Hello,

We are a three-person start-up that writes software for helpers at home. We need a small seven-axis robot arm with a two-finger gripper, to stand on a living-room table. The first ones must reach users this year. After that we expect about 20 a year, each built to order.

It should fetch, hand over and pour from small things. It must hold 200 g with the arm stretched out level, at least 370 mm from the axis on which it turns, and grip objects up to 45 mm thick. It should turn 120° to either side, with no joint slower than 60°/s. People will use it for about an hour a day, in short tasks, in dry rooms.

It must stand free, with no clamp, and not tip with that load in any direction. The base may take 280 mm of width and 220 mm of depth, plugs aside. The whole should weigh no more than 4.5 kg without its adapter.

It will be looked at more than used, so it must sit well among furniture. We want a soft, warm light at its base that can be dimmed, and trim on the arm that owners can change without tools.

Power comes from our 12 V, 8 A (96 W) desk adapter, with a 5.5 x 2.5 mm barrel plug. Commands come over USB-C. A camera on the hand looks the way the fingers point and has its own USB-C lead. One switch must cut all the motors.

Parts and work should stay under €5,000 an arm, with no more than €2,000 of tooling before the first. We have an assembly bench, and use local firms for moulding, casting, joinery, sheet metal, turning, milling, gear cutting, printing, leather and circuit boards.

Regards,
Marta

**Design reasoning**

**What the stretched arm asks**

1. **The level arm is the ruling load case.** I place the shoulder 131 mm above the table, the elbow 134 mm further on, the wrist another 106 mm, and the middle of the finger pads 173 mm beyond that. The grip thus lies 413 mm from the turning axis. The payload alone asks 0.2 x 9.81 x 0.413 = 0.81 N m of the shoulder. With the links I estimate 2.8 N m at the shoulder, 1.38 at the elbow and 0.64 at the wrist.

2. **A motor sits at each joint.** Motors in the base would lighten the arm, but their belts would have to cross a turning base and a twisting upper arm. Bus servos bring motor, gears, encoder and driver in one case, and need no development before the first units.

3. **The order is yaw, pitch, twist, pitch, roll, pitch, roll.** A third pitch joint in one plane would also make seven axes. A twist in the upper arm instead lets the elbow swing aside while the hand stays put, which helps among things on a table.

**Torque, axis by axis**

4. **Three large servos, four small ones and a cheap one for the grip.** I count about a third of stall torque as lasting.

| Axis | Needs, N m | Lasting / stall, N m |
|---|---|---|
| Yaw | acceleration only | 3.5 / 10.6 |
| Shoulder | 2.8 | 3.5 / 10.6 |
| Twist, forearm out sideways | about 1.4 | 3.5 / 10.6 |
| Elbow | 1.38 | 1.4 / 4.1 |
| Roll, hand out sideways | about 0.6 | 1.4 / 4.1 |
| Wrist | 0.64 | 1.4 / 4.1 |
| Tool roll | the camera's offset | 1.4 / 4.1 |

A large servo at the elbow would add only 0.083 x 9.81 x 0.134 = 0.11 N m at the shoulder. It loses on price and bulk. The elbow therefore has no reserve, so the fingers are hollow and the hand's side plates are 1.5 mm. A large servo, held to 2.3 A, must go there after all: a fifth of its stall, 2.1 N m, covers 1.38. The forearm must widen round it, and the upper panels and carriers must end lower, clear of its bracket as that twists.

5. **Bending goes past the servos where it is large.** Yaw and twist turn in thin 30 x 37 x 4 mm bearings, roll in a 25 x 32 x 4 mm one. These share the load with the servos' own bearings. The rings are bonded, with seats 0.03 mm over size and hubs 0.03 mm under, because a press fit would close their play. Shoulder, elbow and wrist are held on both sides, by horn and idler. The tool roll runs on its servo's bearings alone, to save length and mass.

6. **Links are two flat plates round a milled housing.** The arm's plates are 2 mm aluminium 5052. At shoulder stall each of four horn screws carries 10.6 / (4 x 0.011) = 241 N, or 48 MPa against the hole's wall, about a quarter of yield. The holes for the horn and housing screws are drilled to 2.1 and 2.6 mm in jigs, so that these M2 and M2.5 screws also align the links.

**Standing free on a table**

7. **Steel in the plinth, not a bigger plinth.** Without ballast the whole weighs about 2.6 kg with its load. To balance 2.8 N m, the feet would have to stand 2.8 / (2.6 x 9.81) = 0.110 m before and behind the turning axis. That is 220 mm, all the depth allowed, before any margin. A 10 mm S235 plate of 1.66 kg, lying to the rear, keeps the plinth to 214 x 250 mm.

8. **The turret clamps to steel, not to wood.** Four M3 bolts run through ballast, metal sleeves and a 3 mm deck plate into the turret. The walnut is free to move round the sleeves.

**A hand that stays light**

9. **Two racks on one pinion keep the fingers parallel and centred.** Hinged fingers would be simpler, but their pads would tilt on thick objects. Each finger travels 27 mm on a 7 mm ball rail, so the hand opens 54 mm. It can drive on 1.5 mm a finger past pad contact, to hold thin work.

10. **Grip force.** The pinion's pitch radius is 13.5 mm, so the servo's 0.5 N m gives 0.5 / 0.0135 / 2 = 18.5 N a finger. At a friction of 0.5 the payload needs 2 N.

**Leads across turning joints**

11. **Free loops instead of slip rings.** Yaw turns ±135° and the other roll axes ±90°. Four braided loops of 120 to 180 mm follow them, each held in clips between collars. At elbow and wrist the lead passes through a hollow idler.

12. **One unbroken trunk, with one tap to each small servo and two to each large one.** All servos stalled would draw 3 x 4.4 + 4 x 2.3 + 1.4 = 23.8 A. The controller therefore shares out 7 A, enough for shoulder and elbow peaks together (6.7 A). The trunk's plug is of a 10 A series, behind an 8 A fuse.

**Furniture, light and trim**

13. **Wood where it is seen.** The plinth top is oiled walnut. A strip shines outward into a 4 mm clear acrylic ring, and a plywood frame above it overhangs the ring by 3 mm in front and 5 mm at the sides, against glare.

14. **Cherry panels held by magnets.** Three pairs hold each panel in a rimmed carrier, and a nail notch frees it.

**Making, at 20 a year**

- Covers, carriers, palm, fingers, port tray and camera box: PA12, printed from powder. One moulding tool could use up the tooling money. Clips, ducts and hollows come in the same piece.
- Brackets, plates and fork: 5052, laser-cut, bent where needed, and anodised. Bends keep a 2 mm inside radius.
- Turret and two housings: 6061, milled. Pocket corners are round for the cutter.
- Yaw ring and hubs: 6061, turned, with their seats masked for anodising.
- Pinion: acetal, turned and hobbed, with a neck below the root for the hob.
- Wood: routed. Ballast, acrylic ring and pads: laser-cut. Cable loops: leather, laser-cut and folded.
- Bus board: FR4, with fuses, USB interface and the light's dimmer, from a board firm.
- Bought: servos, idlers, bearings, rails, camera, light strip, loom, jack, switch, magnets and screws.

**Assembly and service**

1. Build the turret: dowels, yaw servo, ring, bearing and hub. Tighten the servo last, once the hub has centred it.
2. Bolt turret, deck plate, plinth top and ballast together from below. Add frame, light and bottom board, then the tray with its board.
3. Build upward: shoulder, upper arm, elbow, forearm, wrist and fork. Lay in the loom through open slots as the arm grows.
4. Add hand, palm and pinion, then the fingers, timed so that the pads meet.
5. Fit the camera, then each link's band, carriers and panels.

Four screws let the tray down for work on the board. The upper panels lift off the shoulder's screws; at the elbow the carriers must come off too.

**Check against the brief**

- 200 g at 370 mm: reach met, at 413 mm. Holding is missed as drawn, since a third of stall isn't proven to last. If only a fifth does (2.1 and 0.8 N m), shoulder and elbow are over it, and long holds at full stretch must be avoided. With the large elbow servo, a balance spring that pushes the arm upright from either side must take 1.2 N m off the shoulder. That leaves 2.8 + 0.11 - 1.2 = 1.7 N m, a fifth under 2.1, to cover the brakes' weight and my estimates. The spring's rate and anchors, and the wider forearm, are still to be worked out.
- 45 mm objects: met, 54 mm.
- Pouring: met in range. The tool roll tips a cup by 90°, and with the wrist straight the forearm's roll adds another 90°.
- 120° each way: met, 135°. Loop life is to be tested.
- 60°/s: to be tested. The shoulder servo runs at 180°/s unloaded and works at 27 % of stall.
- No tipping: to be tested. I estimate margins of 1.8 to the front (3.0 N m against 1.66 about the feet) and 1.9 to the rear and the side, at rest. Sudden stops eat into them. With plinth and feet 10 mm shorter before and behind, only 1.5 would be left to the front and 1.55 to the rear. A loaded tipping test sets the sharpest stop that the controller allows.
- Base: met, 250 x 216 mm over the switch.
- Mass: not shown. The pieces add up to about 4.1 kg by estimate, too near 4.5 kg to count on, and over my own budget of 3.5 kg. The large elbow servo, spring and brakes must fit into the 0.4 kg left, and the first arm must be weighed.
- An hour a day in short tasks: servo heat to be tested. There are no seals, which suits a dry room.
- Trim changed without tools: met, by magnets and nail notch. Warm light: met, 2700 K. Dimming the light: to be tested with the bus board.
- 5.5 x 2.5 mm plug: met, the jack is of that size. 12 V, 96 W: to be tested with the shared current limits, which must leave enough to hold the brakes open.
- USB-C for commands and camera: met for the sockets; commands are to be tested with the bus board. The camera looks the way the fingers point, as its axis is parallel to them. The fingertips lie about 38° off that axis, so a lens that sees further than this to their side must be chosen before release.
- One switch for all motors: fitted at the rear, to be tested at 7 A with the bus board. A safe cut is missed: there are no brakes, so the arm sinks. Shoulder, twist and elbow must get light pin brakes, as common magnet brakes would be too heavy: without current a sprung pin drops into a toothed ring, which slips before the arm tips; whether wrist, roll and grip hold by their gears is to be tested. The pins' size and place, and the load at which the rings slip, are still to be worked out.
- First arms with users this year: not shown. The new elbow, spring and brakes have to be designed and tried first, and a schedule for that is still to be drawn up.
- €5,000 and €2,000 of tooling: not costed. Printed covers and laser-cut links serve them; the large elbow servo, spring and brakes don't.

The large elbow servo, the spring and the brakes are not in the model that follows yet, and all three hold up its release. Torque, mass, tipping margins and cost must then be worked out anew, and the power cut at full stretch as a test.

design.py (build123d, millimetres) builds the pieces and their assembly, and ends with product, the parts list, where each made piece names the folder of its shop programs. Its other words: bodies: what moves as one, the first standing still; joins: how the copies of a body hold; joints: a tree, each at 0 in the pose drawn; stops: copies that meet at the end of a range; couples: gears, screws, belts and cables; cables: drawn only; order: each copy with the way it comes from, and how far; show: about six seconds of the product at work; carries: the load of its use; yearly: how many are made in a year; spec: the ratings, loads, sizes and flows of such a product; drives: what moves each axis; tools: tool points with their payload. Part 1 of 3:

FILE: design.py
"""A seven-axis desktop arm of bus servos, with a parallel gripper, on a lit walnut plinth."""
import math
from collections import namedtuple
from functools import cache

from build123d import *


# ---------------------------------------------------------------- skeleton
TURRET_X, SHOULDER_Z, UPPER_L, FORE_L = -11.5, 131, 134, 106
YAW, SHOULDER, TWIST, ELBOW, ROLL, WRIST, TOOL = -3.5, 28, 14.5, -80, 2, -84, 16.5
AJAR, STROKE, SQUEEZE = 6, 27, 1.5  # each finger: how far it stands open, its travel until the pads meet, and how far it is driven on

# ---------------------------------------------------------------- shop sizes
SHEET, BEND_R = 2, 2
LEAD_IN, PRESS, BOND, PILOT_PLAY, SLIP = 0.3, 0.01, 0.03, 0.05, 0.05
POCKET_PLAY, BRACKET_PLAY, PASSING = 0.1, 0.15, 0.6  # a side: a servo in a milled pocket and in a bent bracket; prints that pass each other
CLEAR = {2: 2.4, 2.5: 2.9, 3: 3.4, 4: 4.5}
FIT = {2: 2.1, 2.5: 2.6}  # jig-drilled holes, by which a screw clocks a link and drives it in shear
PITCH = {2: 0.4, 2.5: 0.45, 3: 0.5, 4: 0.7}
HEAD_ROOM, SUNK_HEAD = {2: 4.4, 2.5: 5.2, 3: 6.2}, {3: 6, 4: 8.96}
TAPPING_PILOT, WOOD_PILOT, INSERT_L, WASHER_T = 1.7, 2.1, 4, 0.5

# ---------------------------------------------------------------- bought units
# Dynamixel X540 and X430 cases: the horn looks along +z, the tail along +x
# Outer sizes, horns, hole patterns and depths of thread are the standard's. A case has one socket to each side of its back, and from these
#   to the axis a way for leads, under a clip-on cover that is drawn in one with the case
Servo = namedtuple("Servo", "top tail w d corner horn_d horn_h pilot_d pcd screw flank_x flank_z face_x face_y socket_x")
LARGE = Servo(13.75, 44.75, 33.5, 44, 3, 26, 2.5, 10, 22, 2.5, (8, 40), 8, (-10.5, 40), 13.5, 22)
SMALL = Servo(11.25, 35.25, 28.5, 34, 2.5, 20.5, 2, 8, 16, 2, (4, 28), 6, (-8, 32), 11, 16)
CASE_THREAD, RUN_OUT, TAIL_HOLE_Y, SPLINE_L, PILOT_H, CASE_HEAD = 3, 0.5, 8, 6, 2, 1.5  # a horn's threads end with its thickness
WELL_L, WELL_W, WELL_DEPTH, WAY_W, WAY_COVER = 11.5, 7.5, 6.5, 8, 1.5
PLUG_L, PLUG_W, PLUG_H, PLUG_GRIP = 9.5, 3.8, 6, 0.04  # JST EH, three pins
Bearing = namedtuple("Bearing", "bore outside width wall")
B6705, B6706 = Bearing(25, 32, 4, 1.1), Bearing(30, 37, 4, 1.1)
RAIL_W, RAIL_H, RAIL_L, RAIL_PITCH = 7, 4.8, 66, 15  # MGN7 rail
BLOCK_W, BLOCK_L, BLOCK_H, BLOCK_LIFT, BLOCK_HOLES, BLOCK_THREAD = 17, 30.8, 8, 1.5, (13, 12), 2.5  # MGN7H block
CAP_SCREW = (5.5, 5.75)  # the block's end-cap screws: above the rail's foot, and to each side

# ---------------------------------------------------------------- plinth
PLINTH_X, PLINTH_Y, STEP_W, STEP_H = 214, 250, 5.5, 3
FOOT_D, FOOT_H, PLY, GLOW_H, TOP_H = 12, 3, 6, 4, 13
GLOW_Z = FOOT_H + PLY
SHADE_Z = GLOW_Z + GLOW_H
TOP_Z = SHADE_Z + PLY
DECK_Z = TOP_Z + TOP_H
BOTTOM_X, BOTTOM_Y, GLOW_X, GLOW_Y, SHADE_X, SHADE_Y, SHADE_SEAM = 208, 240, 206, 238, 212, 248, 1.5
ROOM_X, ROOM_Y, ROOM_R = (-90, 98), 216, 12  # inside the rings
STRIP_W, STRIP_PLAY, STRIP_END = 4, 0.1, 63
BALLAST_FRONT, BALLAST_REAR, BALLAST_Y = -42, 87, 206.5
BAY_X, BAY_Y, BAY_TOP, TRAY_Y, TRAY_FLOOR, TRAY_WALL = 24, 84, 25, 108, 2, 2.5
STACK_SCREWS = [(x, s * y) for x, y in ((-96.5, 60), (-35, 113.5), (35, 113.5)) for s in (-1, 1)]
BOTTOM_SCREWS = [(x, y) for x in (-25, 55) for y in (-80, 80)]
TRAY_SCREWS = [(x, y) for x in (34, 80) for y in (-48.5, 48.5)]
FEET = [(x, y) for x in (-98, 98) for y in (-100, 100)]
CHANNEL_W, LIGHT_X, BAY_DEPTH, RISER_W, RISER_Y, LOFT_Z = 9, STRIP_END - 5, BAY_TOP + 0.3 - TOP_Z, 12, (-25, 18), 22.8
WOOD_SCREW_L, WOOD_CLEAR, BOLT_WELL = 25, 4, 7
BOLT_SLEEVE = 6  # the turret's bolts clamp metal sleeves, round which the walnut is free to move
WOOD_DEPTH = WOOD_SCREW_L - (TOP_Z - FOOT_H) + 0.5
DECK_W, DECK_FRONT, DECK_NOSE, DECK_PLAY, TOP_EDGE = 56, -28, 26, 0.2, 0.7
VENT_AT, VENT = (57, 12), (13, 22)
PORT_Z, JACK_Y, SWITCH_Y = 15.5, -24, 26
BOARD_Z, BOARD_T, BOARD_FRONT, BOARD_REAR, BOARD_Y, TONGUE_Y = 8, 1.6, 28, 74, 76, 24
BOARD_SCREWS = [(32, -34), (32, 34), (70, -34), (70, 34), (91, -8.5), (91, 8.5)]
BUS_PAD, BUS_PITCH, LIGHT_PADS = (35.2, -12), 3.96, [(62, 32), (62, 29.5)]  # the bus socket is a JST VH
JACK_PADS, SWITCH_PADS, SWITCH_TAB = [(68, JACK_Y - 3.9), (68, JACK_Y + 3.9)], [(55, -21), (47.2, -21)], 3.5
REAR_X = BOTTOM_X / 2
USB_W, USB_H, USB_L = 8.94, 3.2, 7.3  # USB-C receptacle
USB_NOSE, USB_PROUD = (8.25, 2.4, 6.2), 0.45  # USB-C plug: 6.2 of its 6.65 shell go in

# ---------------------------------------------------------------- turret
TURRET_D, TURRET_H, TURRET_BACK, POCKET_FRONT, POCKET_R = 50, 42.5, 13, -15.5, 5.5
TURRET_BOLTS = [(-20, -6), (-20, 6), (0, -21), (0, 21)]
BOLT_THREAD, RING_THREAD, TAP_ROOM, TURRET_SEAT_Y = 8, 6.5, 2, 22
RING_PCD, RING_BOLT_ANGLES, RING_DOWEL_ANGLES = 43.5, (-75, 75, 180), (-110, 110)
DOWEL_D, DOWEL_L, DOWEL_SUNK, DOWEL_PLAY = 2.5, 6, 3.5, 0.02
RING_HEAD, RING_COUNTERBORE, DECK_BORE, HUB_BORE, HUB_PILOT, HUB_PILOT_H = 5, 1.8, 33, 5, 8, 1.5
COVER_WALL, COVER_GAP, DUCT_END, DUCT_WALL, DUCT_SLOT = 2.1, 0.15, 29, 1.5, 5
DUCT_MOUTH = 7.5  # cut down so far that the sleeve can bend out of it
REST_X, REST_W, REST_TOP, REST_NECK = 32, 34, 57, (1.5, 50.5)
YAW_FACE = DECK_Z + TURRET_H

# ---------------------------------------------------------------- leads
SLEEVE_D, LEAD_D, TAP_D, WIRE_D, DATA_D, SUPPLY_D, FLAT_W, FLAT_T = 6, 1.6, 1.2, 2.4, 3.2, 5, 5.4, 1.8
# Each end of a braided loop lies in a clip, between two shrunk-on collars: the clip's inner end, and the way in which the loop leaves it
CLIP_D, CLIP_L, CLIP_MOUTH, COLLAR_D, COLLAR_L = 8.8, 5, 4.4, 6.6, (1.5, 4)
DUCT_GRIP, SHOULDER_GRIP = ((22, -20.1, 27), (0, 0, 1)), ((22.5, -16, -2), (0, 0, -1))
UPPER_GRIP, ELBOW_GRIP = ((22, -4, 24.5), (1, -1, 0)), ((19, -20.5, -21), (1, 0, 0))
FORE_GRIP, WRIST_GRIP = ((21, 2, 20.5), (1, -1, 0)), ((-10.5, -20.5, -19.5), (0, -1, 0))
HOOD_GRIP, HAND_GRIP = ((0, -24.6, 7), (0, -1, 6)), ((16, -21, 57), (0, -2, -1))

# ---------------------------------------------------------------- links
HEAD_GAP = {LARGE: 1.75, SMALL: 2.25}  # between a bracket's floor and its servo's tail
BRACKET_EAR, BRACKET_R = 5, 1.5
TWIST_FACE, ROLL_FACE = 74, 60
Housing = namedtuple("Housing", "servo span bearing face low front pocket rear corner ring_d bore tapped_x")
TWIST_HOUSING = Housing(LARGE, LARGE.d + 2 * LARGE.horn_h, B6706, TWIST_FACE, 33, -18, POCKET_FRONT, 14, 4.5, 42, DECK_BORE, -8)
ROLL_HOUSING = Housing(SMALL, SMALL.d + 2 * SMALL.horn_h, B6705, ROLL_FACE, 33, -17.5, -15, 10, 1, 36, 28, -6)
TWIST_FLANGE_TOP, TWIST_NECK = 88, 27
UPPER_PLATE_W, FORE_PLATE_W = 30, 32
UPPER_FIX, FORE_FIX = (23, 68), (23.5, 56)  # the carriers' screws; the nuts of the inner ones swing clear of servo and cover
PANEL_W, PANEL_T, PANEL_R, PANEL_EDGE, PANEL_SUNK, PANEL_PLAY = 35, 3, 7, 1, 1, 0.35
UPPER_PANEL, FORE_PANEL = (-18, 85), (62.5, -7.5)  # the square end, and the centre of the round end
RIM, CARRIER_T, CARRIER_Y, CARRIER_WALL = 1.3, 4, 26.5, 1.6
UPPER_SEAT, FORE_SEAT = 1.5, 2  # what the carriers' screws clamp
MAGNET_D, MAGNET_T, UPPER_MAGNETS, FORE_MAGNETS = 10, 1, (0, 34, 88), (-16, 33, 47)  # the panels lift off the joints' screws
NAIL_NOTCH, PLATE_SLOT, PLATE_NOTCH = (5, 15), 4.2, (16.5, 24.5)
Band = namedtuple("Band", "servo face front low high loop_z tilt grip")
UPPER_BAND, FORE_BAND = Band(LARGE, TWIST_FACE, 30, 33, 66, 50, -25, UPPER_GRIP), Band(SMALL, ROLL_FACE, 23, 32, 58, 51, 0, FORE_GRIP)
LOOP_W, LOOP_T, LOOP_GAP, LOOP_L, LOOP_Y, LOOP_OFF, POST_D, POST_HEAD = 14, 1.5, 6, 10, -13, 6.6, 4, 9
LOOP_END = 0.8  # the centre of the strap's round ends, ahead of the hole
HOOD_WALL = 1.5
Saddle = namedtuple("Saddle", "servo wall width low top corner")
SHOULDER_COVER, ELBOW_COVER = Saddle(LARGE, 1.2, 34, -42, 15.1, 3), Saddle(SMALL, HOOD_WALL, SMALL.d, TWIST_FLANGE_TOP + 0.5 - UPPER_L, 17, 9)
VENTS_Y, VENTS_Z, VENT_W = (-12, 13), (-30, -24, -18, -12, 3), 4  # in the elbow cover's back

# ---------------------------------------------------------------- wrist and hand, from the wrist's axis
FORK_W, FORK_L, FORK_ANGLES = 24, 29.5, (0, 45, 135, 180)
HOOD_Z, HOOD_SCREW = (-4.5, 21), (8, 15)
TOOL_MID = FORK_L + SMALL.horn_h + SMALL.d / 2
GRIP_MID = TOOL_MID + SMALL.d
GRIP_FACE = GRIP_MID + SMALL.d / 2
HAND_PLATE = [(-14, 33.5), (33.5, 33.5), (33.5, 81.5), (22.5, 81.5), (22.5, 71.5), (9.5, 71.5), (9.5, 81.5), (-2, 81.5), (-2, 68),
              (-4.5, 68), (-4.5, 59), (-9.5, 59), (-9.5, 64), (-14, 64)]
HAND_SHEET, HAND_WINDOW = 1.5, (56, 65)  # the window passes the leads of tool and gripper
GUIDE_Z, GUIDE_R, GUIDE_BEVEL, GUIDE_CLIP = (35.5, 61), 5.5, 4, (31, -19.5, 63.5)
GUIDE_LOW = 39.5  # the saddle's edge toward the wrist; it passes the forearm's panels, and the lead's slot the leather loop
PALM_FLOOR, PALM_X, PALM_WALL, PALM_TOP, PALM_END, PALM_EAR, PALM_LOW, SKIRT = 2.5, 17, 2.4, 115, 2, 20, 94, (-2, 33, 83)
PALM_RIB, PALM_RIB_Z, PALM_BOSS_X, PALM_BOSS = (32, 5, 1.5), 102, 12, (7, 3)  # on each end wall
RAIL_Z, PALM_Y, END_TOP = 111, RAIL_L / 2 + 0.3, 120.6
MODULE, TEETH, BACKLASH, RACK_BACKLASH, GEAR_Z, GEAR_W, GEAR_SEAT = 1.5, 18, 0.15, 0.3, 115.5, 7.5, 119.5
PITCH_R, GEAR_TOP = MODULE * TEETH / 2, GEAR_Z + GEAR_W
PINION_BORE, PINION_HOLE, PINION_HEAD = SMALL.pilot_d + PILOT_PLAY, FIT[2], 4.1  # its screws fit closely and drive it
RACK_Y, RACK_BACK, CHEEK_T = (-5.75, 39), 18, 4
ROOT_X, ROOT_Y, HAUNCH_Z, HAUNCH_SLOPE = 13, SQUEEZE, 132, 7.5  # the fingers' roots meet at the end of the squeeze
BLOCK_Y = STROKE + BLOCK_L / 2 - PALM_Y  # the near finger's block, with the hand shut
FINGER_Z, FINGER_TIP, FINGER_W, FINGER_R = 125, 182.5, (19, 17.5, 13), 7
PAD_T, PAD_W, PAD_L, BLADE_T, PLATE_T = 6, 17, 17, 7, 1
SHELL_SCREWS, SHELL_BOSSES, SHELL_SEAT = (141, 156), (7.5, 6.5), 4
POCKET_X, POCKET_Z, POCKET_FLOOR, SPINE_W = (14.5, 10.5), (137, 178), 1.5, 7  # blade, plate and shell are hollow, to spare the elbow
SHELL = [(125.3, 18.2, 10.5, 8.5), (148, 17, 10.5, 7.5), (168, 14.8, 10.5, 5.5), (181.8, 12.6, 10, 2.5)]  # z, half width at foot and crown, height
SHELL_HOLLOW = [(126.5, 16.6, 9.9, 7.3), (148, 15.2, 9.9, 6.3), (168, 12.9, 9.7, 4.3), (177, 11.2, 9.2, 2.5)]
CAMERA_X, CAMERA_Y, CAMERA_Z, CAMERA_WALL = (31, 56.5), 64, (102.5, 127), 1.2
LENS_X, WINDOW = sum(CAMERA_X) / 2, (21, 11)
MODULE_Z, MODULE_X, MODULE_Y, MODULE_SCREWS = 108, (33, 49.3), (-30.4, 23), (-16, 16)
CAMERA_USB_X, CAMERA_USB_Y = 40, 0.3 - CAMERA_Y / 2  # the socket's mouth stands in the housing's wall
CAMERA_SCREWS = [(52.3, -27.5), (52.3, 27.5)]
CAMERA_FOOT = (24, 72, 2.4, 9)  # width, its lower end, thickness, depth of its rib

UP = (Align.CENTER, Align.CENTER, Align.MIN)
DOWN = (Align.CENTER, Align.CENTER, Align.MAX)
X, Y, Z = Vector(1, 0, 0), Vector(0, 1, 0), Vector(0, 0, 1)


# ================================================================ features that many pieces share
def facing(point, way):
    """A place at the point whose z looks that way."""
    way = Vector(way)
    return Plane(origin=point, x_dir=Y if abs(way.X) > 0.5 else X, z_dir=way).location


def holes(points, way, d, depth):
    """Round holes that open toward 'way' at the points."""
    with Locations(*[facing(p, way) for p in points]):
        Cylinder(d / 2, depth, align=DOWN, mode=Mode.SUBTRACT)


def tapped(points, way, d, depth):
    """Blind threads, with their tap drill running on."""
    holes(points, way, d, depth)
    holes(points, way, d - PITCH[d], depth + TAP_ROOM)


def block(xs, ys, zs, mode=Mode.ADD):
    """A box between two values on each axis."""
    with Locations((min(xs), min(ys), min(zs))):
        Box(*(abs(b - a) for a, b in (xs, ys, zs)), align=Align.MIN, mode=mode)


def both(half):
    return (-half, half)


def level(points, z):
    return [(x, y, z) for x, y in points]


def circle_of(pcd, angles=(45, 135, 225, 315)):
    return [(pcd / 2 * math.cos(math.radians(a)), pcd / 2 * math.sin(math.radians(a))) for a in angles]


EIGHT, SQUARE = range(0, 360, 45), range(0, 360, 90)
RING_BOLTS, RING_DOWELS = circle_of(RING_PCD, RING_BOLT_ANGLES), circle_of(RING_PCD, RING_DOWEL_ANGLES)


def turned(profile):
    """The half section (radius, z) of a round piece."""
    with BuildSketch(Plane.XZ) as half:
        with BuildLine():
            Polyline(*profile, close=True)
        make_face()
    return half.sketch


def patch(xs, ys, radius, z=0):
    """A rectangle with round corners, between two values on x and y."""
    with BuildSketch(Plane.XY.offset(z)) as face:
        with Locations((sum(xs) / 2, sum(ys) / 2)):
            RectangleRounded(abs(xs[1] - xs[0]), abs(ys[1] - ys[0]), radius)
    return face.sketch


def clip(grip, mouth):
    """An open ring into which a loop's sleeve is pushed from the side."""
    with Locations(Plane(grip[0], x_dir=mouth, z_dir=grip[1])):
        Cylinder(CLIP_D / 2, CLIP_L, align=UP)
        Cylinder(SLEEVE_D / 2, CLIP_L, align=UP, mode=Mode.SUBTRACT)
        Box(CLIP_D / 2, CLIP_MOUTH, CLIP_L, align=(Align.MIN, Align.CENTER, Align.MIN), mode=Mode.SUBTRACT)


# ================================================================ bought units
def flank_points(s, side, xs=None, y=None, mid=0):
    """The tapped holes in one flank of a servo that stands at height mid."""
    return [(x, side * (y or s.w / 2), mid + z) for x in xs or s.flank_x for z in both(s.flank_z)]


def case_holes(s):
    """Mouth and outward direction of each tapped hole of a case."""
    out = [(p, side * Y) for side in (-1, 1) for p in flank_points(s, side)]
    for side in (-1, 1):
        out += [((s.face_x[1], y, side * s.d / 2), side * Z) for y in both(s.face_y)]
        out += [((s.face_x[0], y, side * (s.d / 2 - CASE_HEAD * (s is SMALL))), side * Z) for y in both(s.face_y)]
    out += [((-s.top, y, s.flank_z), -X) for y in both(TAIL_HOLE_Y) if s is SMALL]
    return out + [((s.tail, y, z), X) for y in both(TAIL_HOLE_Y) for z in both(s.flank_z)]


def sockets(s):
    """The backs of a servo's two plugs."""
    return [facing((s.socket_x, y, WELL_DEPTH - s.d / 2), -Z) for y in both((s.w - WELL_W) / 2)]


def journal(s):
    """The radius on which horn and idler turn."""
    return s.pilot_d / 2 + 1


def servo_case(s):
    back = -s.d / 2
    under_cover = (back + WAY_COVER, back + WELL_DEPTH)
    with BuildPart() as case:
        block((-s.top, s.tail), both(s.w / 2), both(s.d / 2))
        chamfer(case.edges().filter_by(Axis.Z), s.corner)
        for side in (-1, 1):
            holes([(0, 0, side * s.d / 2)], side * Z, s.horn_d + 0.6, RUN_OUT)
            holes([(0, 0, side * s.d / 2)], side * Z, 2 * (journal(s) + SLIP), WELL_DEPTH)
            block((s.socket_x - WELL_L / 2, s.socket_x + WELL_L / 2), (side * (s.w / 2 - WELL_W), side * s.w / 2), (back, under_cover[1]), Mode.SUBTRACT)
        block((s.socket_x - WAY_W / 2, s.socket_x + WAY_W / 2), both(s.w / 2), under_cover, Mode.SUBTRACT)
        block((0, s.socket_x), both(WAY_W / 2), under_cover, Mode.SUBTRACT)
        holes([(0, 0, under_cover[0])], -Z, 2 * journal(s) + 2, WELL_DEPTH - WAY_COVER)
        for point, way in case_holes(s):
            holes([point], way, 2.5, CASE_THREAD + RUN_OUT)
        if s is SMALL:
            for side in (-1, 1):
                holes([(s.face_x[0], y, side * s.d / 2) for y in both(s.face_y)], side * Z, 4.9, CASE_HEAD)
        with Locations(*sockets(s)):
            Box(PLUG_L, PLUG_W, PLUG_H, align=DOWN, mode=Mode.SUBTRACT)
            with Locations((0, PLUG_W / 2, 0)):  # the keyway
                Box(2.2, 1.4, PLUG_H, align=DOWN, mode=Mode.SUBTRACT)
    return case.part


def servo_horn(s):
    low, face = s.d / 2, s.d / 2 + s.horn_h
    with BuildPart() as horn:
        revolve(turned([(0, low - SPLINE_L), (journal(s), low - SPLINE_L), (journal(s), low), (s.horn_d / 2, low), (s.horn_d / 2, face), (s.pilot_d / 2, face),
                        (s.pilot_d / 2, face + PILOT_H - LEAD_IN), (s.pilot_d / 2 - LEAD_IN, face + PILOT_H), (2.5, face + PILOT_H),
                        (2.5, face), (0, face)]), Axis.Z)
        holes(level(circle_of(s.pcd, EIGHT), face), Z, s.screw, s.horn_h)
    return horn.part


@cache
def make_idler(s):
    """The turning ring of the servo maker's idler set, in the case's coordinates; its bearing is left out"""
    back, face, r = -s.d / 2, -s.d / 2 - s.horn_h, journal(s) + SLIP
    with BuildPart() as idler:
        revolve(turned([(r, back + RUN_OUT - SLIP), (r + 1, back + RUN_OUT - SLIP), (r + 1, back), (s.horn_d / 2, back), (s.horn_d / 2, face),
                        (r + 1, face), (r + 1, face + 0.75), (r, face + 0.75)]), Axis.Z)
        holes(level(circle_of(s.pcd, EIGHT), face), -Z, s.screw, s.horn_h)
    return idler.part


@cache
def make_idler_cap(s):
    """The set's hollow cap: it snaps into the case and stands still round the lead."""
    bore, r, face, catch = s.pilot_d / 2, journal(s), 0.1 - s.d / 2 - s.horn_h, WAY_COVER - s.d / 2
    with BuildPart() as cap:
        revolve(turned([(bore + 0.5, face), (r + 0.9, face), (r + 0.9, face + 0.6), (r, face + 0.6), (r, catch), (r + 0.4, catch), (r - 0.1, catch + 1.2),
                        (bore + 0.5, catch + 1.2), (bore, catch + 0.7), (bore, face + 0.5)]), Axis.Z)
        with Locations((0, 0, face + 1)), PolarLocations(0, 2, 45, 180):
            Box(s.horn_d, 1, WELL_DEPTH, align=UP, mode=Mode.SUBTRACT)
    return cap.part


@cache
def make_large_servo():
    return servo_case(LARGE)


@cache
def make_small_servo():
    return servo_case(SMALL)


@cache
def make_large_horn():
    return servo_horn(LARGE)


@cache
def make_small_horn():
    return servo_horn(SMALL)


@cache
def make_bus_plug():
    with BuildPart() as plug:
        Box(PLUG_L, PLUG_W + PLUG_GRIP, PLUG_H, align=DOWN)
        with Locations((0, PLUG_W / 2, 0)):  # the key
            Box(2, 1.2, PLUG_H, align=DOWN)
    return plug.part


@cache
def make_race(b, outer):
    """One ring of a ball bearing; the outer one carries the balls and shields."""
    split, shield, edge = b.bore / 2 + b.wall, 0.3, 0.2
    with BuildPart() as race:
        if outer:
            r, inside, lip = b.outside / 2, split + 0.05, b.outside / 2 - b.wall
            revolve(turned([(inside, shield), (lip, shield), (lip, 0), (r - edge, 0), (r, edge), (r, b.width - edge), (r - edge, b.width), (lip, b.width),
                            (lip, b.width - shield), (inside, b.width - shield)]), Axis.Z)
        else:
            r = b.bore / 2
            revolve(turned([(r, edge), (r + edge, 0), (split, 0), (split, b.width), (r + edge, b.width), (r, b.width - edge)]), Axis.Z)
    return race.part


@cache
def make_screw(kind, d, length):
    """Screws to their standards; the shank points to -z."""
    r = d / 2
    tip = [(0, -length), (r - 0.12 * d, -length), (r, -length + 0.12 * d)]
    point = [(0, -length), (0.1, -length), (r, -length + d)]
    outline, top, key = {
        "ISO7380": (tip + [(r, 0), (0.94 * d, 0), (0.94 * d, 0.2 * d), (0.72 * d, 0.42 * d), (0.4 * d, 0.56 * d)], 0.56 * d, 0.6 * d),
        "ISO4762": (tip + [(r, 0), (0.92 * d, 0), (0.92 * d, 0.9 * d), (0.84 * d, d)], d, 0.8 * d),
        "ISO7045": (tip + [(r, 0), (d, 0), (d, 0.36 * d), (0.6 * d, 0.8 * d)], 0.8 * d, 0),
        "ISO10642": (tip + [(r, -0.62 * d), (1.12 * d, 0)], 0, 0.62 * d),
        "TAPPING": (point + [(r, 0), (0.95 * d, 0), (0.95 * d, 0.48 * d), (0.64 * d, 0.83 * d)], 0.83 * d, 0),
        "WOOD": (point + [(r, -r), (d, 0)], 0, 0)}[kind]
    with BuildPart() as screw:
        revolve(turned(outline + [(0, top)]), Axis.Z)
        with BuildSketch(Plane.XY.offset(top)):
            if key:
                RegularPolygon(key / 2, 6, major_radius=False)
            else:
                Rectangle(d, 0.22 * d)
                Rectangle(0.22 * d, d)
        extrude(amount=-0.4 * d, mode=Mode.SUBTRACT)
    return screw.part


@cache
def make_nut(d, flats, height):
    with BuildPart() as nut:
        with BuildSketch():
            RegularPolygon(flats / 2, 6, major_radius=False)
            Circle(d / 2, mode=Mode.SUBTRACT)
        extrude(amount=height)
    return nut.part


@cache
def make_insert(d):
    with BuildPart() as insert:
        Cylinder((d + 1) / 2, INSERT_L, align=DOWN)
        holes([(0, 0, 0)], Z, d, INSERT_L)
    return insert.part


@cache
def make_washer():
    with BuildPart() as washer:
        Cylinder(3, WASHER_T, align=UP)
        Cylinder(1.35, WASHER_T, align=UP, mode=Mode.SUBTRACT)
    return washer.part


@cache
def make_dowel():
    with BuildPart() as dowel:
        Cylinder(DOWEL_D / 2, DOWEL_L, align=UP)
        chamfer(dowel.edges().filter_by(GeomType.CIRCLE), DOWEL_D / 10)
    return dowel.part


@cache
def make_sleeve():
    with BuildPart() as sleeve:
        Cylinder(BOLT_SLEEVE / 2, TOP_H - STEP_H, align=UP)
        Cylinder(1.6, TOP_H - STEP_H, align=UP, mode=Mode.SUBTRACT)
    return sleeve.part


@cache
def make_magnet():
    with BuildPart() as magnet:
        Cylinder(MAGNET_D / 2, MAGNET_T, align=UP)
        chamfer(magnet.edges().filter_by(GeomType.CIRCLE), 0.2)
    return magnet.part


@cache
def make_foot():
    with BuildPart() as foot:
        Cone(FOOT_D / 2 - 1, FOOT_D / 2, FOOT_H, align=DOWN)
    return foot.part


@cache
def make_binding_post():
    """Its head bears on z = 0."""
    grip = LOOP_GAP + 2 * LOOP_T
    with BuildPart() as post:
        revolve(turned([(0, 1.5), (POST_HEAD / 2 - 1, 1.3), (POST_HEAD / 2, 0.6), (POST_HEAD / 2, 0), (POST_D / 2, 0), (POST_D / 2, 0.5 - grip),
                        (1.5, 0.5 - grip), (1.5, -2), (0, -2)]), Axis.Z)
    return post.part


@cache
def make_binding_screw():
    with BuildPart() as screw:
        revolve(turned([(0, 1.5), (POST_HEAD / 2 - 1, 1.3), (POST_HEAD / 2, 0.6), (POST_HEAD / 2, 0), (1.5, 0), (1.5, -5), (0, -5)]), Axis.Z)
        block(both(3), both(0.4), (0.8, 1.5), Mode.SUBTRACT)
    return screw.part


@cache
def make_rail():
    """It lies along y, on z = 0."""
    with BuildPart() as rail:
        block(both(RAIL_W / 2), both(RAIL_L / 2), (0, RAIL_H))
        for side in (-1, 1):  # the ball tracks
            block((side * (RAIL_W / 2 - 0.6), side * RAIL_W / 2), both(RAIL_L / 2), (2.6, 3.8), Mode.SUBTRACT)
        spots = [(0, k * RAIL_PITCH, RAIL_H) for k in (-1.5, -0.5, 0.5, 1.5)]
        holes(spots, Z, CLEAR[2], RAIL_H)
        holes(spots, Z, 4.2, 2.3)
    return rail.part


BLOCK_TAPS = [(x, y, BLOCK_H) for x in both(BLOCK_HOLES[1] / 2) for y in both(BLOCK_HOLES[0] / 2)]
CAP_TAPS = {end: [(x, end * BLOCK_L / 2, CAP_SCREW[0]) for x in both(CAP_SCREW[1])] for end in (-1, 1)}


@cache
def make_rail_block():
    with BuildPart() as runner:
        block(both(BLOCK_W / 2), both(BLOCK_L / 2), (BLOCK_LIFT, BLOCK_H))
        block(both(RAIL_W / 2 + SLIP), both(BLOCK_L / 2), (0, RAIL_H + SLIP), Mode.SUBTRACT)
        for side in (-1, 1):  # the rows of balls
            block((side * (RAIL_W / 2 - 0.6 + SLIP), side * (RAIL_W / 2 + 0.1)), both(BLOCK_L / 2), (2.6 + SLIP, 3.8 - SLIP))
            holes(CAP_TAPS[side], side * Y, 2, 4.8)
        holes(BLOCK_TAPS, Z, 2, BLOCK_THREAD)
    return runner.part


def room_outline(inset=0):
    return patch((ROOM_X[0] + inset, ROOM_X[1] - inset), both(ROOM_Y / 2 - inset), ROOM_R - inset)


@cache
def make_light_strip():
    """A top-bending dotless strip that lies on its side: its lit face looks outward, into the diffuser's edge."""
    with BuildPart() as strip:
        extrude(room_outline(STRIP_PLAY), GLOW_H)
        extrude(room_outline(STRIP_PLAY + STRIP_W), GLOW_H, mode=Mode.SUBTRACT)
        block((STRIP_END, PLINTH_X), both(ROOM_Y), (0, GLOW_H), Mode.SUBTRACT)
    return strip.part


@cache
def make_jack():
    with BuildPart() as jack:
        revolve(turned([(0, -13), (3.25, -13), (3.25, -8), (4, -8), (4, 0), (5, 0), (5, 2), (2.75, 2), (2.75, -7.5), (1.25, -7.5), (1.25, 0), (0, 0)]), Axis.Z)
    return jack.part


@cache
def make_supply_plug():
    """Its shoulder is z = 0."""
    with BuildPart() as plug:
        revolve(turned([(1.25, -9), (2.77, -9), (2.77, 0), (4.75, 0), (4.75, 16), (3, 26), (0, 26), (0, -1), (1.25, -1)]), Axis.Z)
    return plug.part


@cache
def make_switch():
    with BuildPart() as switch:
        Box(21, 15, 2, align=UP)
        Box(19, 12.7, 11, align=DOWN)
        for x in both(SWITCH_TAB):
            block((x - 0.4, x + 0.4), both(2.4), (-17, -11))
        for side in (-1, 1):  # the barbs that spring out behind the panel
            block((side * 9.5, side * 10.2), both(2), (-TRAY_WALL - 2.5, -TRAY_WALL))
        with BuildSketch(Plane.XZ):
            Polygon((-8.3, 2), (8.3, 2), (8.3, 5), (0, 3.1), (-8.3, 3.1), align=None)
        extrude(amount=5, both=True)
    return switch.part


def usb_section(width, height, z):
    with BuildSketch(Plane.XY.offset(z)) as face:
        SlotOverall(width, height)
    return face.sketch


@cache
def make_usb_socket():
    """Its mouth is z = 0."""
    with BuildPart() as socket:
        extrude(usb_section(USB_W, USB_H, 0), -USB_L)
        block(both(USB_W / 2), (-USB_H / 2, 0), (-USB_L, -2))
        extrude(usb_section(*USB_NOSE[:2], 0), -USB_NOSE[2], mode=Mode.SUBTRACT)
    return socket.part


@cache
def make_usb_plug():
    """The socket's mouth is z = 0."""
    with BuildPart() as plug:
        extrude(usb_section(USB_NOSE[0], USB_NOSE[1] + PLUG_GRIP, USB_PROUD), -USB_NOSE[2] - USB_PROUD)
        extrude(patch(both(6), both(3.1), 2.5, USB_PROUD), 18)
        with Locations((0, 0, USB_PROUD + 18)):
            Cone(2.8, 2.3, 6, align=UP)
    return plug.part


@cache
def make_camera_plug():
    """An angled USB-C plug with a ribbed back; the socket's mouth is z = 0, the lead leaves toward -y."""
    with BuildPart() as plug:
        extrude(usb_section(USB_NOSE[0], USB_NOSE[1] + PLUG_GRIP, USB_PROUD), -USB_NOSE[2] - USB_PROUD)
        extrude(patch(both(6.5), (-6.5, 5), 1.5, USB_PROUD), 7)
        chamfer(plug.faces().sort_by(Axis.Z)[-1].edges(), 1)
        block(both(4.5), (-13, -6), (USB_PROUD + 1.2, USB_PROUD + 5.6))
        with Locations((0, -0.75, USB_PROUD + 7)), GridLocations(2, 0, 5, 1):
            Box(0.8, 8, 0.4, align=DOWN, mode=Mode.SUBTRACT)
    return plug.part


CAMERA_SOCKET = facing((CAMERA_USB_X, CAMERA_USB_Y, MODULE_Z + BOARD_T + USB_H / 2), -Y)


@cache
def make_camera_module():
    top = MODULE_Z + BOARD_T
    with BuildPart() as module:
        block(MODULE_X, MODULE_Y, (MODULE_Z, top))
        block((LENS_X - 5.5, LENS_X + 5.5), both(6), (top, top + 7))
        with Locations((LENS_X, 0, top + 7)):
            Cylinder(5, CAMERA_Z[1] - 1.2 - top - 7, align=UP)
        holes([(LENS_X, 0, CAMERA_Z[1] - 1.2)], Z, 7, 0.6)
        block((CAMERA_USB_X - USB_W / 2, CAMERA_USB_X + USB_W / 2), (CAMERA_USB_Y, CAMERA_USB_Y + USB_L), (top, top + USB_H))
        extrude(CAMERA_SOCKET * usb_section(*USB_NOSE[:2], 0), -USB_NOSE[2], mode=Mode.SUBTRACT)
        holes([(LENS_X, y, top) for y in MODULE_SCREWS], Z, CLEAR[2], BOARD_T)
    return module.part


# ================================================================ plinth; each layer stands on its own z = 0
BOLTS = [(TURRET_X + x, y) for x, y in TURRET_BOLTS]
RISER = (TURRET_X + LARGE.socket_x, DUCT_GRIP[0][1])  # where the bus comes up into the turret


def deck_outline(more, rear, z=0):
    with BuildSketch(Plane.XY.offset(z)) as face:
        with Locations(((DECK_FRONT - more + rear) / 2, 0)):
            Rectangle(rear - DECK_FRONT + more, DECK_W + 2 * more)
        with Locations((TURRET_X, 0)):
            Circle(DECK_NOSE + more)
        corners = face.vertices().filter_by_position(Axis.X, DECK_FRONT - 1, DECK_FRONT + 1)
        fillet([v for v in corners if abs(v.Y) > DECK_W / 2 - 1], 3.3 + more)
    return face.sketch


def vent_outline(z=0):
    with BuildSketch(Plane.XY.offset(z)) as face:
        with Locations(VENT_AT):
            SlotOverall(VENT[1], VENT[0], rotation=90)
    return face.sketch


def bay_outline(rear):
    return patch((BAY_X, rear), both(BAY_Y / 2 + 0.3), 5)


def riser_outline():
    # It lies under both sockets of the yaw servo, and passes the loom's plug
    return patch((RISER[0] - RISER_W / 2, RISER[0] + RISER_W / 2), RISER_Y, 4)


def channel_outlines():
    # For the bus, and for the light's wires
    half = CHANNEL_W / 2
    return [patch((RISER[0] - half, BAY_X + 10), (RISER[1] - half, RISER[1] + half), half - 0.5),
            patch((LIGHT_X - half, LIGHT_X + half), (BAY_Y / 2 - 10, ROOM_Y / 2 + 1), half - 0.5)]


@cache
def make_plinth_top():
    with BuildPart() as top:
        Box(PLINTH_X, PLINTH_Y, TOP_H - STEP_H, align=UP)
        Box(PLINTH_X - 2 * STEP_W, PLINTH_Y - 2 * STEP_W, TOP_H, align=UP)
        chamfer(top.faces().sort_by(Axis.Z)[-1].edges(), TOP_EDGE)
        extrude(deck_outline(DECK_PLAY, PLINTH_X, TOP_H), -STEP_H, mode=Mode.SUBTRACT)
        for room in (bay_outline(PLINTH_X), *channel_outlines()):
            extrude(room, BAY_DEPTH, mode=Mode.SUBTRACT)
        for opening in (riser_outline(), vent_outline()):
            extrude(opening, TOP_H, mode=Mode.SUBTRACT)
        holes(level(BOLTS, TOP_H), Z, BOLT_WELL, TOP_H)
        holes(level(STACK_SCREWS, 0), -Z, WOOD_PILOT, WOOD_DEPTH)
    return top.part


@cache
def make_deck_plate():
    with BuildPart() as deck:
        extrude(deck_outline(0, PLINTH_X / 2 - STEP_W), STEP_H)
        extrude(patch((TURRET_X - LARGE.top - 0.3, TURRET_X + LARGE.tail + 0.3), both(LARGE.w / 2 + 0.2), 1.5), STEP_H, mode=Mode.SUBTRACT)
        extrude(patch((RISER[0] - 5.5, RISER[0] + 5.5), (-23.5, -10), 2), STEP_H, mode=Mode.SUBTRACT)
        extrude(vent_outline(), STEP_H, mode=Mode.SUBTRACT)
        holes(level(BOLTS, STEP_H), Z, CLEAR[3], STEP_H)
    return deck.part


def open_ring(x, y, height):
    """A frame round the room, open at the rear for the tray."""
    extrude(patch(both(x / 2), both(y / 2), 1), height)
    extrude(room_outline(), height, mode=Mode.SUBTRACT)
    block((0, x), both(BAY_Y / 2 + 0.3), (0, height), Mode.SUBTRACT)
    holes(level(STACK_SCREWS, height), Z, WOOD_CLEAR, height)


@cache
def make_shade():
    """The near half; the far one is the same, turned over."""
    with BuildPart() as shade:
        open_ring(SHADE_X, SHADE_Y, PLY)
        block(both(SHADE_X), (-SHADE_SEAM / 2, SHADE_Y), (0, PLY), Mode.SUBTRACT)
    return shade.part


@cache
def make_diffuser():
    """A light guide of clear sheet; only its outer edge is matt."""
    with BuildPart() as diffuser:
        open_ring(GLOW_X, GLOW_Y, GLOW_H)
    return diffuser.part


@cache
def make_bottom_board():
    with BuildPart() as bottom:
        extrude(patch(both(BOTTOM_X / 2), both(BOTTOM_Y / 2), 1), PLY)
        extrude(patch((BAY_X - 0.3, BOTTOM_X), both(TRAY_Y / 2 + 0.3), 4.3), PLY, mode=Mode.SUBTRACT)
        holes(level(BOLTS, PLY), Z, BOLT_WELL, PLY)
        with Locations(*[facing(p, -Z) for p in level(STACK_SCREWS, 0)]):
            CounterSinkHole(CLEAR[3] / 2, SUNK_HEAD[3] / 2, PLY, 90)
        with Locations(*[facing(p, -Z) for p in level(BOTTOM_SCREWS, 0)]):
            CounterSinkHole(CLEAR[4] / 2, SUNK_HEAD[4] / 2, PLY, 90)
    return bottom.part


@cache
def make_ballast():
    # It fills the height between bottom board and top, and lies to the rear, against the arm's reach
    t = TOP_Z - GLOW_Z
    with BuildPart() as ballast:
        extrude(patch((BALLAST_FRONT, BALLAST_REAR), both(BALLAST_Y / 2), 9), t)
        extrude(bay_outline(PLINTH_X), t, mode=Mode.SUBTRACT)
        holes(level(BOLTS, t), Z, CLEAR[3], t)
        holes(level(BOTTOM_SCREWS, t), Z, 4, t)
        holes(level(TRAY_SCREWS, t), Z, 3, t)
    return ballast.part


USB_AT = (REAR_X - TRAY_WALL + 0.7, 0, BOARD_Z + BOARD_T + USB_H / 2)


@cache
def make_port_tray():
    # It carries the board, the jack and the stop switch, and closes the bay; four screws let it down
    wall_x = REAR_X - TRAY_WALL
    with BuildPart() as tray:
        extrude(patch((BAY_X, REAR_X + 10), both(TRAY_Y / 2), 4, FOOT_H), PLY)
        block((REAR_X, REAR_X + 10), both(TRAY_Y), (FOOT_H, GLOW_Z), Mode.SUBTRACT)
        block((BAY_X + TRAY_WALL, wall_x), both(BAY_Y / 2 - 1), (FOOT_H + TRAY_FLOOR, GLOW_Z), Mode.SUBTRACT)
        block((wall_x, REAR_X), both(BAY_Y / 2), (FOOT_H, BAY_TOP))
        with Locations(*level(BOARD_SCREWS, FOOT_H)):
            Cylinder(2.75, BOARD_Z - FOOT_H, align=UP)
        holes(level(BOARD_SCREWS, BOARD_Z), Z, TAPPING_PILOT, BOARD_Z - FOOT_H)
        holes(level(TRAY_SCREWS, FOOT_H), -Z, CLEAR[3], PLY)
        holes(level(TRAY_SCREWS, FOOT_H), -Z, HEAD_ROOM[3], 3)
        holes([(REAR_X, JACK_Y, PORT_Z)], X, 8.4, TRAY_WALL)
        block((wall_x, REAR_X), (SWITCH_Y - 9.7, SWITCH_Y + 9.7), (PORT_Z - 6.55, PORT_Z + 6.55), Mode.SUBTRACT)
        extrude(facing((REAR_X, *USB_AT[1:]), X) * patch(both(6.5), both(3.6), 2.5), -TRAY_WALL, mode=Mode.SUBTRACT)
        for y in range(-24, 25, 8):  # vents
            extrude(patch((40, 62), (y - 1, y + 1), 0.9, FOOT_H), TRAY_FLOOR, mode=Mode.SUBTRACT)
    return tray.part


BOARD_EDGE = REAR_X - TRAY_WALL - 0.3
BOARD_OUTLINE = [(BOARD_FRONT, -BOARD_Y / 2), (BOARD_REAR, -BOARD_Y / 2), (BOARD_REAR, -TONGUE_Y / 2), (BOARD_EDGE, -TONGUE_Y / 2),
                 (BOARD_EDGE, TONGUE_Y / 2), (BOARD_REAR, TONGUE_Y / 2), (BOARD_REAR, BOARD_Y / 2), (BOARD_FRONT, BOARD_Y / 2)]


@cache
def make_bus_board():
    # Fuses, polarity and surge guards, bulk capacitors, USB-to-bus interface with a TVS array at its socket, and the light's dimmer
    with BuildPart() as board:
        with BuildSketch() as outline:
            Polygon(*BOARD_OUTLINE, align=None)
            fillet(outline.vertices(), 1)
        extrude(amount=BOARD_T)
        holes(level(BOARD_SCREWS, BOARD_T), Z, 2.7, BOARD_T)
        holes(level(JACK_PADS + SWITCH_PADS, BOARD_T), Z, 2.15, BOARD_T)  # for the wires of jack and stop switch
    return board.part


# ================================================================ turret; z = 0 is the deck
YAW_MID = TURRET_H - LARGE.d / 2


def servo_pocket(s, front, z=0):
    return patch((front, 2 * s.tail), both(s.w / 2 + POCKET_PLAY), POCKET_R, z)


@cache
def make_turret():
    with BuildPart() as turret:
        Cylinder(TURRET_D / 2, TURRET_H, align=UP)
        block((TURRET_BACK, TURRET_D), both(TURRET_D), (0, TURRET_H), Mode.SUBTRACT)
        extrude(servo_pocket(LARGE, POCKET_FRONT), TURRET_H, mode=Mode.SUBTRACT)
        tapped(level(TURRET_BOLTS, 0), -Z, 3, BOLT_THREAD)
        tapped(level(RING_BOLTS, TURRET_H), Z, 2.5, RING_THREAD)
        holes(level(RING_DOWELS, TURRET_H), Z, DOWEL_D - PRESS, DOWEL_SUNK + 1)
        for side in (-1, 1):
            mouths = flank_points(LARGE, side, LARGE.flank_x[:1], TURRET_D / 2, YAW_MID)
            holes(mouths, side * Y, CLEAR[2.5], TURRET_D / 2)
            holes(mouths, side * Y, HEAD_ROOM[2.5], TURRET_D / 2 - TURRET_SEAT_Y)
    return turret.part


RING_H = LARGE.horn_h + B6706.width
SEAT_R = (B6706.outside + BOND) / 2
YAW_RING = [(DECK_BORE / 2, 0), (TURRET_D / 2 - LEAD_IN, 0), (TURRET_D / 2, LEAD_IN), (TURRET_D / 2, RING_H - LEAD_IN), (TURRET_D / 2 - LEAD_IN, RING_H),
            (SEAT_R + LEAD_IN, RING_H), (SEAT_R, RING_H - LEAD_IN), (SEAT_R, LARGE.horn_h), (DECK_BORE / 2, LARGE.horn_h)]


@cache
def make_yaw_ring():
    with BuildPart() as ring:
        revolve(turned(YAW_RING), Axis.Z)
        holes(level(RING_BOLTS, RING_H), Z, CLEAR[2.5], RING_H)
        holes(level(RING_BOLTS, RING_H), Z, RING_HEAD, RING_COUNTERBORE)
        holes(level(RING_DOWELS, 0), -Z, DOWEL_D + DOWEL_PLAY, DOWEL_L - DOWEL_SUNK + 1)
    return ring.part


def bracket_floor(s):
    """How far a bracket's underside lies below its servo's axis."""
    return s.tail + HEAD_GAP[s] + SHEET


Hub = namedtuple("Hub", "servo bearing spots height steps")
TWIST_HORN = TWIST_FACE + LARGE.horn_h
YAW_HUB = Hub(LARGE, B6706, circle_of(LARGE.pcd), SHOULDER_Z - bracket_floor(LARGE) - YAW_FACE - LARGE.horn_h, ())
TWIST_HUB = Hub(LARGE, B6706, circle_of(LARGE.pcd), UPPER_L - bracket_floor(SMALL) - TWIST_HORN,
                ((TWIST_HOUSING.ring_d / 2, B6706.width + 0.5), (TWIST_NECK / 2, TWIST_FLANGE_TOP - TWIST_HORN)))
ROLL_HUB = Hub(SMALL, B6705, circle_of(SMALL.pcd, SQUARE), FORE_L - bracket_floor(SMALL) - ROLL_FACE - SMALL.horn_h, ())


def hub_outside(h):
    """Radius and z of a hub's outside, from the horn (z = 0) up to the tip of its pilot. It slides into its bearing by hand, with retaining compound."""
    seat = (h.bearing.bore - BOND) / 2
    line = [(seat - LEAD_IN, 0), (seat, LEAD_IN), (seat, h.bearing.width), (h.bearing.bore / 2 + 1, h.bearing.width)]
    for radius, z in h.steps:
        line += [(line[-1][0], z), (radius, z)]
    tip = h.height + HUB_PILOT_H
    return line + [(line[-1][0], h.height), (HUB_PILOT / 2, h.height), (HUB_PILOT / 2, tip - LEAD_IN), (HUB_PILOT / 2 - LEAD_IN, tip)]


def hub_inside(h):
    r, floor = (h.servo.pilot_d + PILOT_PLAY) / 2, PILOT_H + 0.5
    return [(r + LEAD_IN, 0), (r, LEAD_IN), (r, floor), (HUB_BORE / 2, floor), (HUB_BORE / 2, h.height + HUB_PILOT_H)]


def hub(h):
    with BuildPart() as part:
        revolve(turned(hub_outside(h) + hub_inside(h)[::-1]), Axis.Z)
        holes(level(h.spots, h.height), Z, FIT[h.servo.screw], h.height)
    return part.part


@cache
def make_yaw_hub():
    return hub(YAW_HUB)


@cache
def make_twist_hub():
    return hub(TWIST_HUB)


@cache
def make_roll_hub():
    return hub(ROLL_HUB)


def cover_y(s):
    return s.w / 2 + COVER_GAP + COVER_WALL


def cover_x(s):
    return s.tail + COVER_GAP + COVER_WALL

@cache
def make_turret_cover():
    """The rear block: it hides the yaw servo's tail. Its duct is open to the front, and slides over the bus, whose sleeve snaps into a rib."""
    front, lid, rear = TURRET_BACK + 0.3, TURRET_H + 2, cover_x(LARGE)
    x, y, rib = DUCT_GRIP[0]
    with BuildPart() as cover:
        block((front, rear), both(cover_y(LARGE)), (0, lid))
        chamfer(cover.edges().filter_by(Axis.Z).group_by(Axis.X)[-1], 1.2)
        extrude(patch((front, DUCT_END), both(TURRET_D / 2), 3.5), lid)
        extrude(patch((REST_X, rear - REST_NECK[0]), both(REST_W / 2), 1.5, lid), REST_NECK[1] - lid)
        extrude(patch((REST_X, rear), both(REST_W / 2), 1.5, REST_NECK[1]), REST_TOP - REST_NECK[1])
        block((0, LARGE.tail + COVER_GAP), both(LARGE.w / 2 + COVER_GAP), (0, TURRET_H + 0.2), Mode.SUBTRACT)
        extrude(patch((front + DUCT_WALL, DUCT_END - DUCT_WALL), both(TURRET_D / 2 - DUCT_WALL), 2), TURRET_H + 0.2, mode=Mode.SUBTRACT)
        block((front + DUCT_WALL, DUCT_END - DUCT_WALL), (DUCT_WALL - TURRET_D / 2, -LARGE.w / 2 - COVER_GAP), (rib, rib + CLIP_L))
        holes([(x, y, rib + CLIP_L)], Z, SLEEVE_D, CLIP_L)
        block((0, x), (-LARGE.w / 2 - DUCT_SLOT, 0), (0, lid), Mode.SUBTRACT)
        block((x, x + SLEEVE_D / 3), (y, 0), (rib, rib + CLIP_L), Mode.SUBTRACT)
        extrude(patch((0, DUCT_END - DUCT_WALL), (-TURRET_D, -LARGE.w / 2), 2, lid), -DUCT_MOUTH, mode=Mode.SUBTRACT)
        block((REST_X + 2, rear - REST_NECK[0] - 2), both(REST_W / 2 - 2), (TURRET_H, REST_NECK[1] - 2), Mode.SUBTRACT)
        holes([(0, 0, lid)], Z, TURRET_D + 0.6, 2.3)
        holes([(REST_X, REST_W, REST_TOP - 4)], Y, 3, 2 * REST_W)  # the flute in the cable rest
        for side in (-1, 1):
            holes(flank_points(LARGE, side, LARGE.flank_x[1:], cover_y(LARGE), YAW_MID), side * Y, CLEAR[2.5], 3)
    return cover.part


# ================================================================ pitch joints
def channel(width, inside, height):
    """A U of bent sheet on z = 0, its legs to each side of y."""
    with BuildSketch(Plane.YZ) as section:
        with Locations((0, height)):
            RectangleRounded(inside + 2 * SHEET, 2 * height, BEND_R + SHEET)
            RectangleRounded(inside, 2 * (height - SHEET), BEND_R, mode=Mode.SUBTRACT)
            Rectangle(2 * inside, 2 * height, align=(Align.CENTER, Align.MIN), mode=Mode.SUBTRACT)
    extrude(section.sketch, width / 2, both=True)


def bracket_ear(s):
    """The height of a bracket's side screws over its underside."""
    return bracket_floor(s) - s.face_x[1]


def bracket_holes(s):
    """The small bracket fits both horns."""
    return [(p, FIT[2.5]) for p in circle_of(LARGE.pcd)] + [(p, FIT[2]) for p in circle_of(SMALL.pcd, SQUARE) if s is SMALL]


def servo_bracket(s):
    with BuildPart() as bracket:
        channel(s.w, s.d + 2 * BRACKET_PLAY, bracket_ear(s) + BRACKET_EAR)
        fillet(bracket.edges().filter_by(Axis.Y).group_by(Axis.Z)[-1], BRACKET_R)
        holes([(0, 0, SHEET)], Z, HUB_PILOT + 0.2, SHEET)
        for p, d in bracket_holes(s):
            holes([(*p, SHEET)], Z, d, SHEET)
        holes([(x, s.d, bracket_ear(s)) for x in both(s.face_y)], Y, FIT[2.5], 2 * s.d)
    return bracket.part


@cache
def make_large_bracket():
    return servo_bracket(LARGE)


@cache
def make_small_bracket():
    return servo_bracket(SMALL)


def saddle_x(c):
    return c.servo.w / 2 + COVER_GAP + c.wall


def saddle_screws(c):
    return [(saddle_x(c), y, -c.servo.flank_x[0]) for y in both(c.servo.flank_z)]


def saddle(c):
    """A cover over a pitch servo's head and flanks, screwed on from behind; in the joint's coordinates."""
    for less, mode in ((0, Mode.ADD), (c.wall, Mode.SUBTRACT)):
        with BuildSketch(Plane.XZ) as section:
            with Locations((0, c.low)):
                Rectangle(2 * (saddle_x(c) - less), c.top - less - c.low, align=(Align.CENTER, Align.MIN))
            fillet(section.vertices().group_by(Axis.Y)[-1], c.corner - less)
        extrude(section.sketch, c.width / 2, both=True, mode=mode)
    holes(saddle_screws(c), X, CLEAR[2.5], c.wall)


@cache
def make_shoulder_cover():
    """Its clip takes the yaw loop upright, so that the loop can wind either way round the servo."""
    c, (x, y, z) = SHOULDER_COVER, SHOULDER_GRIP[0]
    with BuildPart() as cover:
        saddle(c)
        chamfer(cover.faces().sort_by(Axis.X)[0].edges().sort_by(Axis.Z)[0], c.wall / 3)
        block((saddle_x(c), x - SLEEVE_D / 2), (-c.width / 2, y + SLEEVE_D / 2), (z - CLIP_L, z))
        clip(SHOULDER_GRIP, Y)
    return cover.part


@cache
def make_elbow_cover():
    c, (x, y, z) = ELBOW_COVER, ELBOW_GRIP[0]
    with BuildPart() as cover:
        saddle(c)
        with BuildSketch(Plane.YZ.offset(saddle_x(c))):
            with Locations(*[(sum(VENTS_Y) / 2, at) for at in VENTS_Z]):
                SlotOverall(VENTS_Y[1] - VENTS_Y[0], VENT_W)
        extrude(amount=-c.wall, mode=Mode.SUBTRACT)
        block((saddle_x(c), x + CLIP_L), (-c.width / 2, 3 - c.width / 2), (z - SLEEVE_D / 2, z + SLEEVE_D / 2))
        clip(ELBOW_GRIP, -Y)
    return cover.part


@cache
def make_wrist_clip():
    """A strap on the wrist servo's front flank, which holds the forearm's loop over a socket; in the joint's coordinates."""
    (x, y, z), row = WRIST_GRIP[0], -SMALL.flank_x[1]
    strap = (-SMALL.w / 2 - HOOD_WALL, -SMALL.w / 2)
    with BuildPart() as holder:
        block(strap, (-SMALL.d / 2, SMALL.flank_z + 3.5), (row - 3.5, row + 3.5))
        block(strap, (y - CLIP_L, -SMALL.flank_z - 4), (row + 1.5, z + 2.5))
        block((strap[0], x - SLEEVE_D / 2), (y - CLIP_L, y), (z - 2.5, z + 2.5))
        clip(WRIST_GRIP, Z)
        holes([(strap[0], at, row) for at in both(SMALL.flank_z)], -X, CLEAR[2.5], HOOD_WALL)
    return holder.part


# ================================================================ upper arm and forearm
def mid_of(h):
    return h.face - h.servo.d / 2


def housing_top(h):
    return h.face + h.servo.horn_h + h.bearing.width


def housing_outline(h):
    return [(h.rear, -h.span / 2), (h.rear, h.span / 2), (h.front + h.corner, h.span / 2), (h.front, h.span / 2 - h.corner),
            (h.front, h.corner - h.span / 2), (h.front + h.corner, -h.span / 2)]


def housing_holes(h, fix):
    """x, z and diameter of the holes through each cheek."""
    rows = [mid_of(h) + z for z in both(h.servo.flank_z)]
    return [(h.servo.flank_x[0], z, CLEAR[2.5]) for z in rows] + [(h.tapped_x, z, 2.5) for z in rows] + [(0, fix[1], 2.5)]


def housing(h, fix):
    """It joins the side plates, cradles a roll servo and carries its bearing; in the link's coordinates."""
    deck, top, seat = h.face + h.servo.horn_h, housing_top(h), (h.bearing.outside + BOND) / 2
    with BuildPart() as part:
        with BuildSketch(Plane.XY.offset(h.low)):
            Polygon(*housing_outline(h), align=None)
        extrude(amount=deck - h.low)
        with Locations((0, 0, h.face + SLIP)):
            Cylinder(h.ring_d / 2, top - h.face - SLIP, align=UP)
        extrude(servo_pocket(h.servo, h.pocket, h.low), h.face + SLIP - h.low, mode=Mode.SUBTRACT)
        revolve(turned([(0, h.face + SLIP), (h.bore / 2, h.face + SLIP), (h.bore / 2, deck), (seat, deck), (seat, top - LEAD_IN), (seat + LEAD_IN, top), (0, top)]),
                Axis.Z, mode=Mode.SUBTRACT)
        for x, z, d in housing_holes(h, fix):
            holes([(x, h.span / 2, z)], Y, d, h.span)
    return part.part


@cache
def make_twist_housing():
    return housing(TWIST_HOUSING, UPPER_FIX)


@cache
def make_roll_housing():
    return housing(ROLL_HOUSING, FORE_FIX)


# Plates, carriers and panels lie flat: x across the link, y along it from its joint, z outward
def plate_outline(width, end, more=0):
    with BuildSketch() as face:
        Circle(width / 2 + more)
        Rectangle(width + 2 * more, end + more, align=(Align.CENTER, Align.MIN))
        fillet(face.vertices().group_by(Axis.Y)[-1], 4 + more)
    return face.sketch


def side_plate(h, width, fix):
    s = h.servo
    with BuildPart() as plate:
        extrude(plate_outline(width, h.face + s.horn_h), SHEET)
        holes([(0, 0, SHEET)], Z, s.pilot_d + 0.2, SHEET)
        holes(level(circle_of(s.pcd), SHEET), Z, FIT[s.screw], SHEET)
        for x, y, _ in housing_holes(h, fix) + [(0, fix[0], 0)]:
            holes([(x, y, SHEET)], Z, (FIT if x == h.tapped_x else CLEAR)[2.5], SHEET)
        if s is SMALL:  # the bus is laid in through a slot to the idler, and a notch under the roll servo
            block(both(PLATE_SLOT / 2), (-width, 0), (0, SHEET), Mode.SUBTRACT)
            extrude(patch((h.rear - 1, width), PLATE_NOTCH, 2), SHEET, mode=Mode.SUBTRACT)
    return plate.part


@cache
def make_upper_plate():
    return side_plate(TWIST_HOUSING, UPPER_PLATE_W, UPPER_FIX)


@cache
def make_forearm_plate():
    return side_plate(ROLL_HOUSING, FORE_PLATE_W, FORE_FIX)


def panel_outline(ends, more=0, z=0):
    square, centre = ends
    way = math.copysign(1, square - centre)
    with BuildSketch(Plane.XY.offset(z)) as face:
        with Locations((0, centre)):
            Circle(PANEL_W / 2 + more)
        with Locations((0, (square + way * more + centre) / 2)):
            Rectangle(PANEL_W + 2 * more, abs(square - centre) + more)
        fillet(face.vertices().group_by(Axis.Y)[-1 if way > 0 else 0], PANEL_R + more)
    return face.sketch


def panel(ends, magnets):
    with BuildPart() as part:
        extrude(panel_outline(ends), PANEL_T)
        chamfer(part.faces().sort_by(Axis.Z)[-1].edges(), PANEL_EDGE)
        holes([(0, y, 0) for y in magnets], -Z, MAGNET_D + 0.2, MAGNET_T)
    return part.part


@cache
def make_upper_panel():
    return panel(UPPER_PANEL, UPPER_MAGNETS)


@cache
def make_forearm_panel():
    return panel(FORE_PANEL, FORE_MAGNETS)
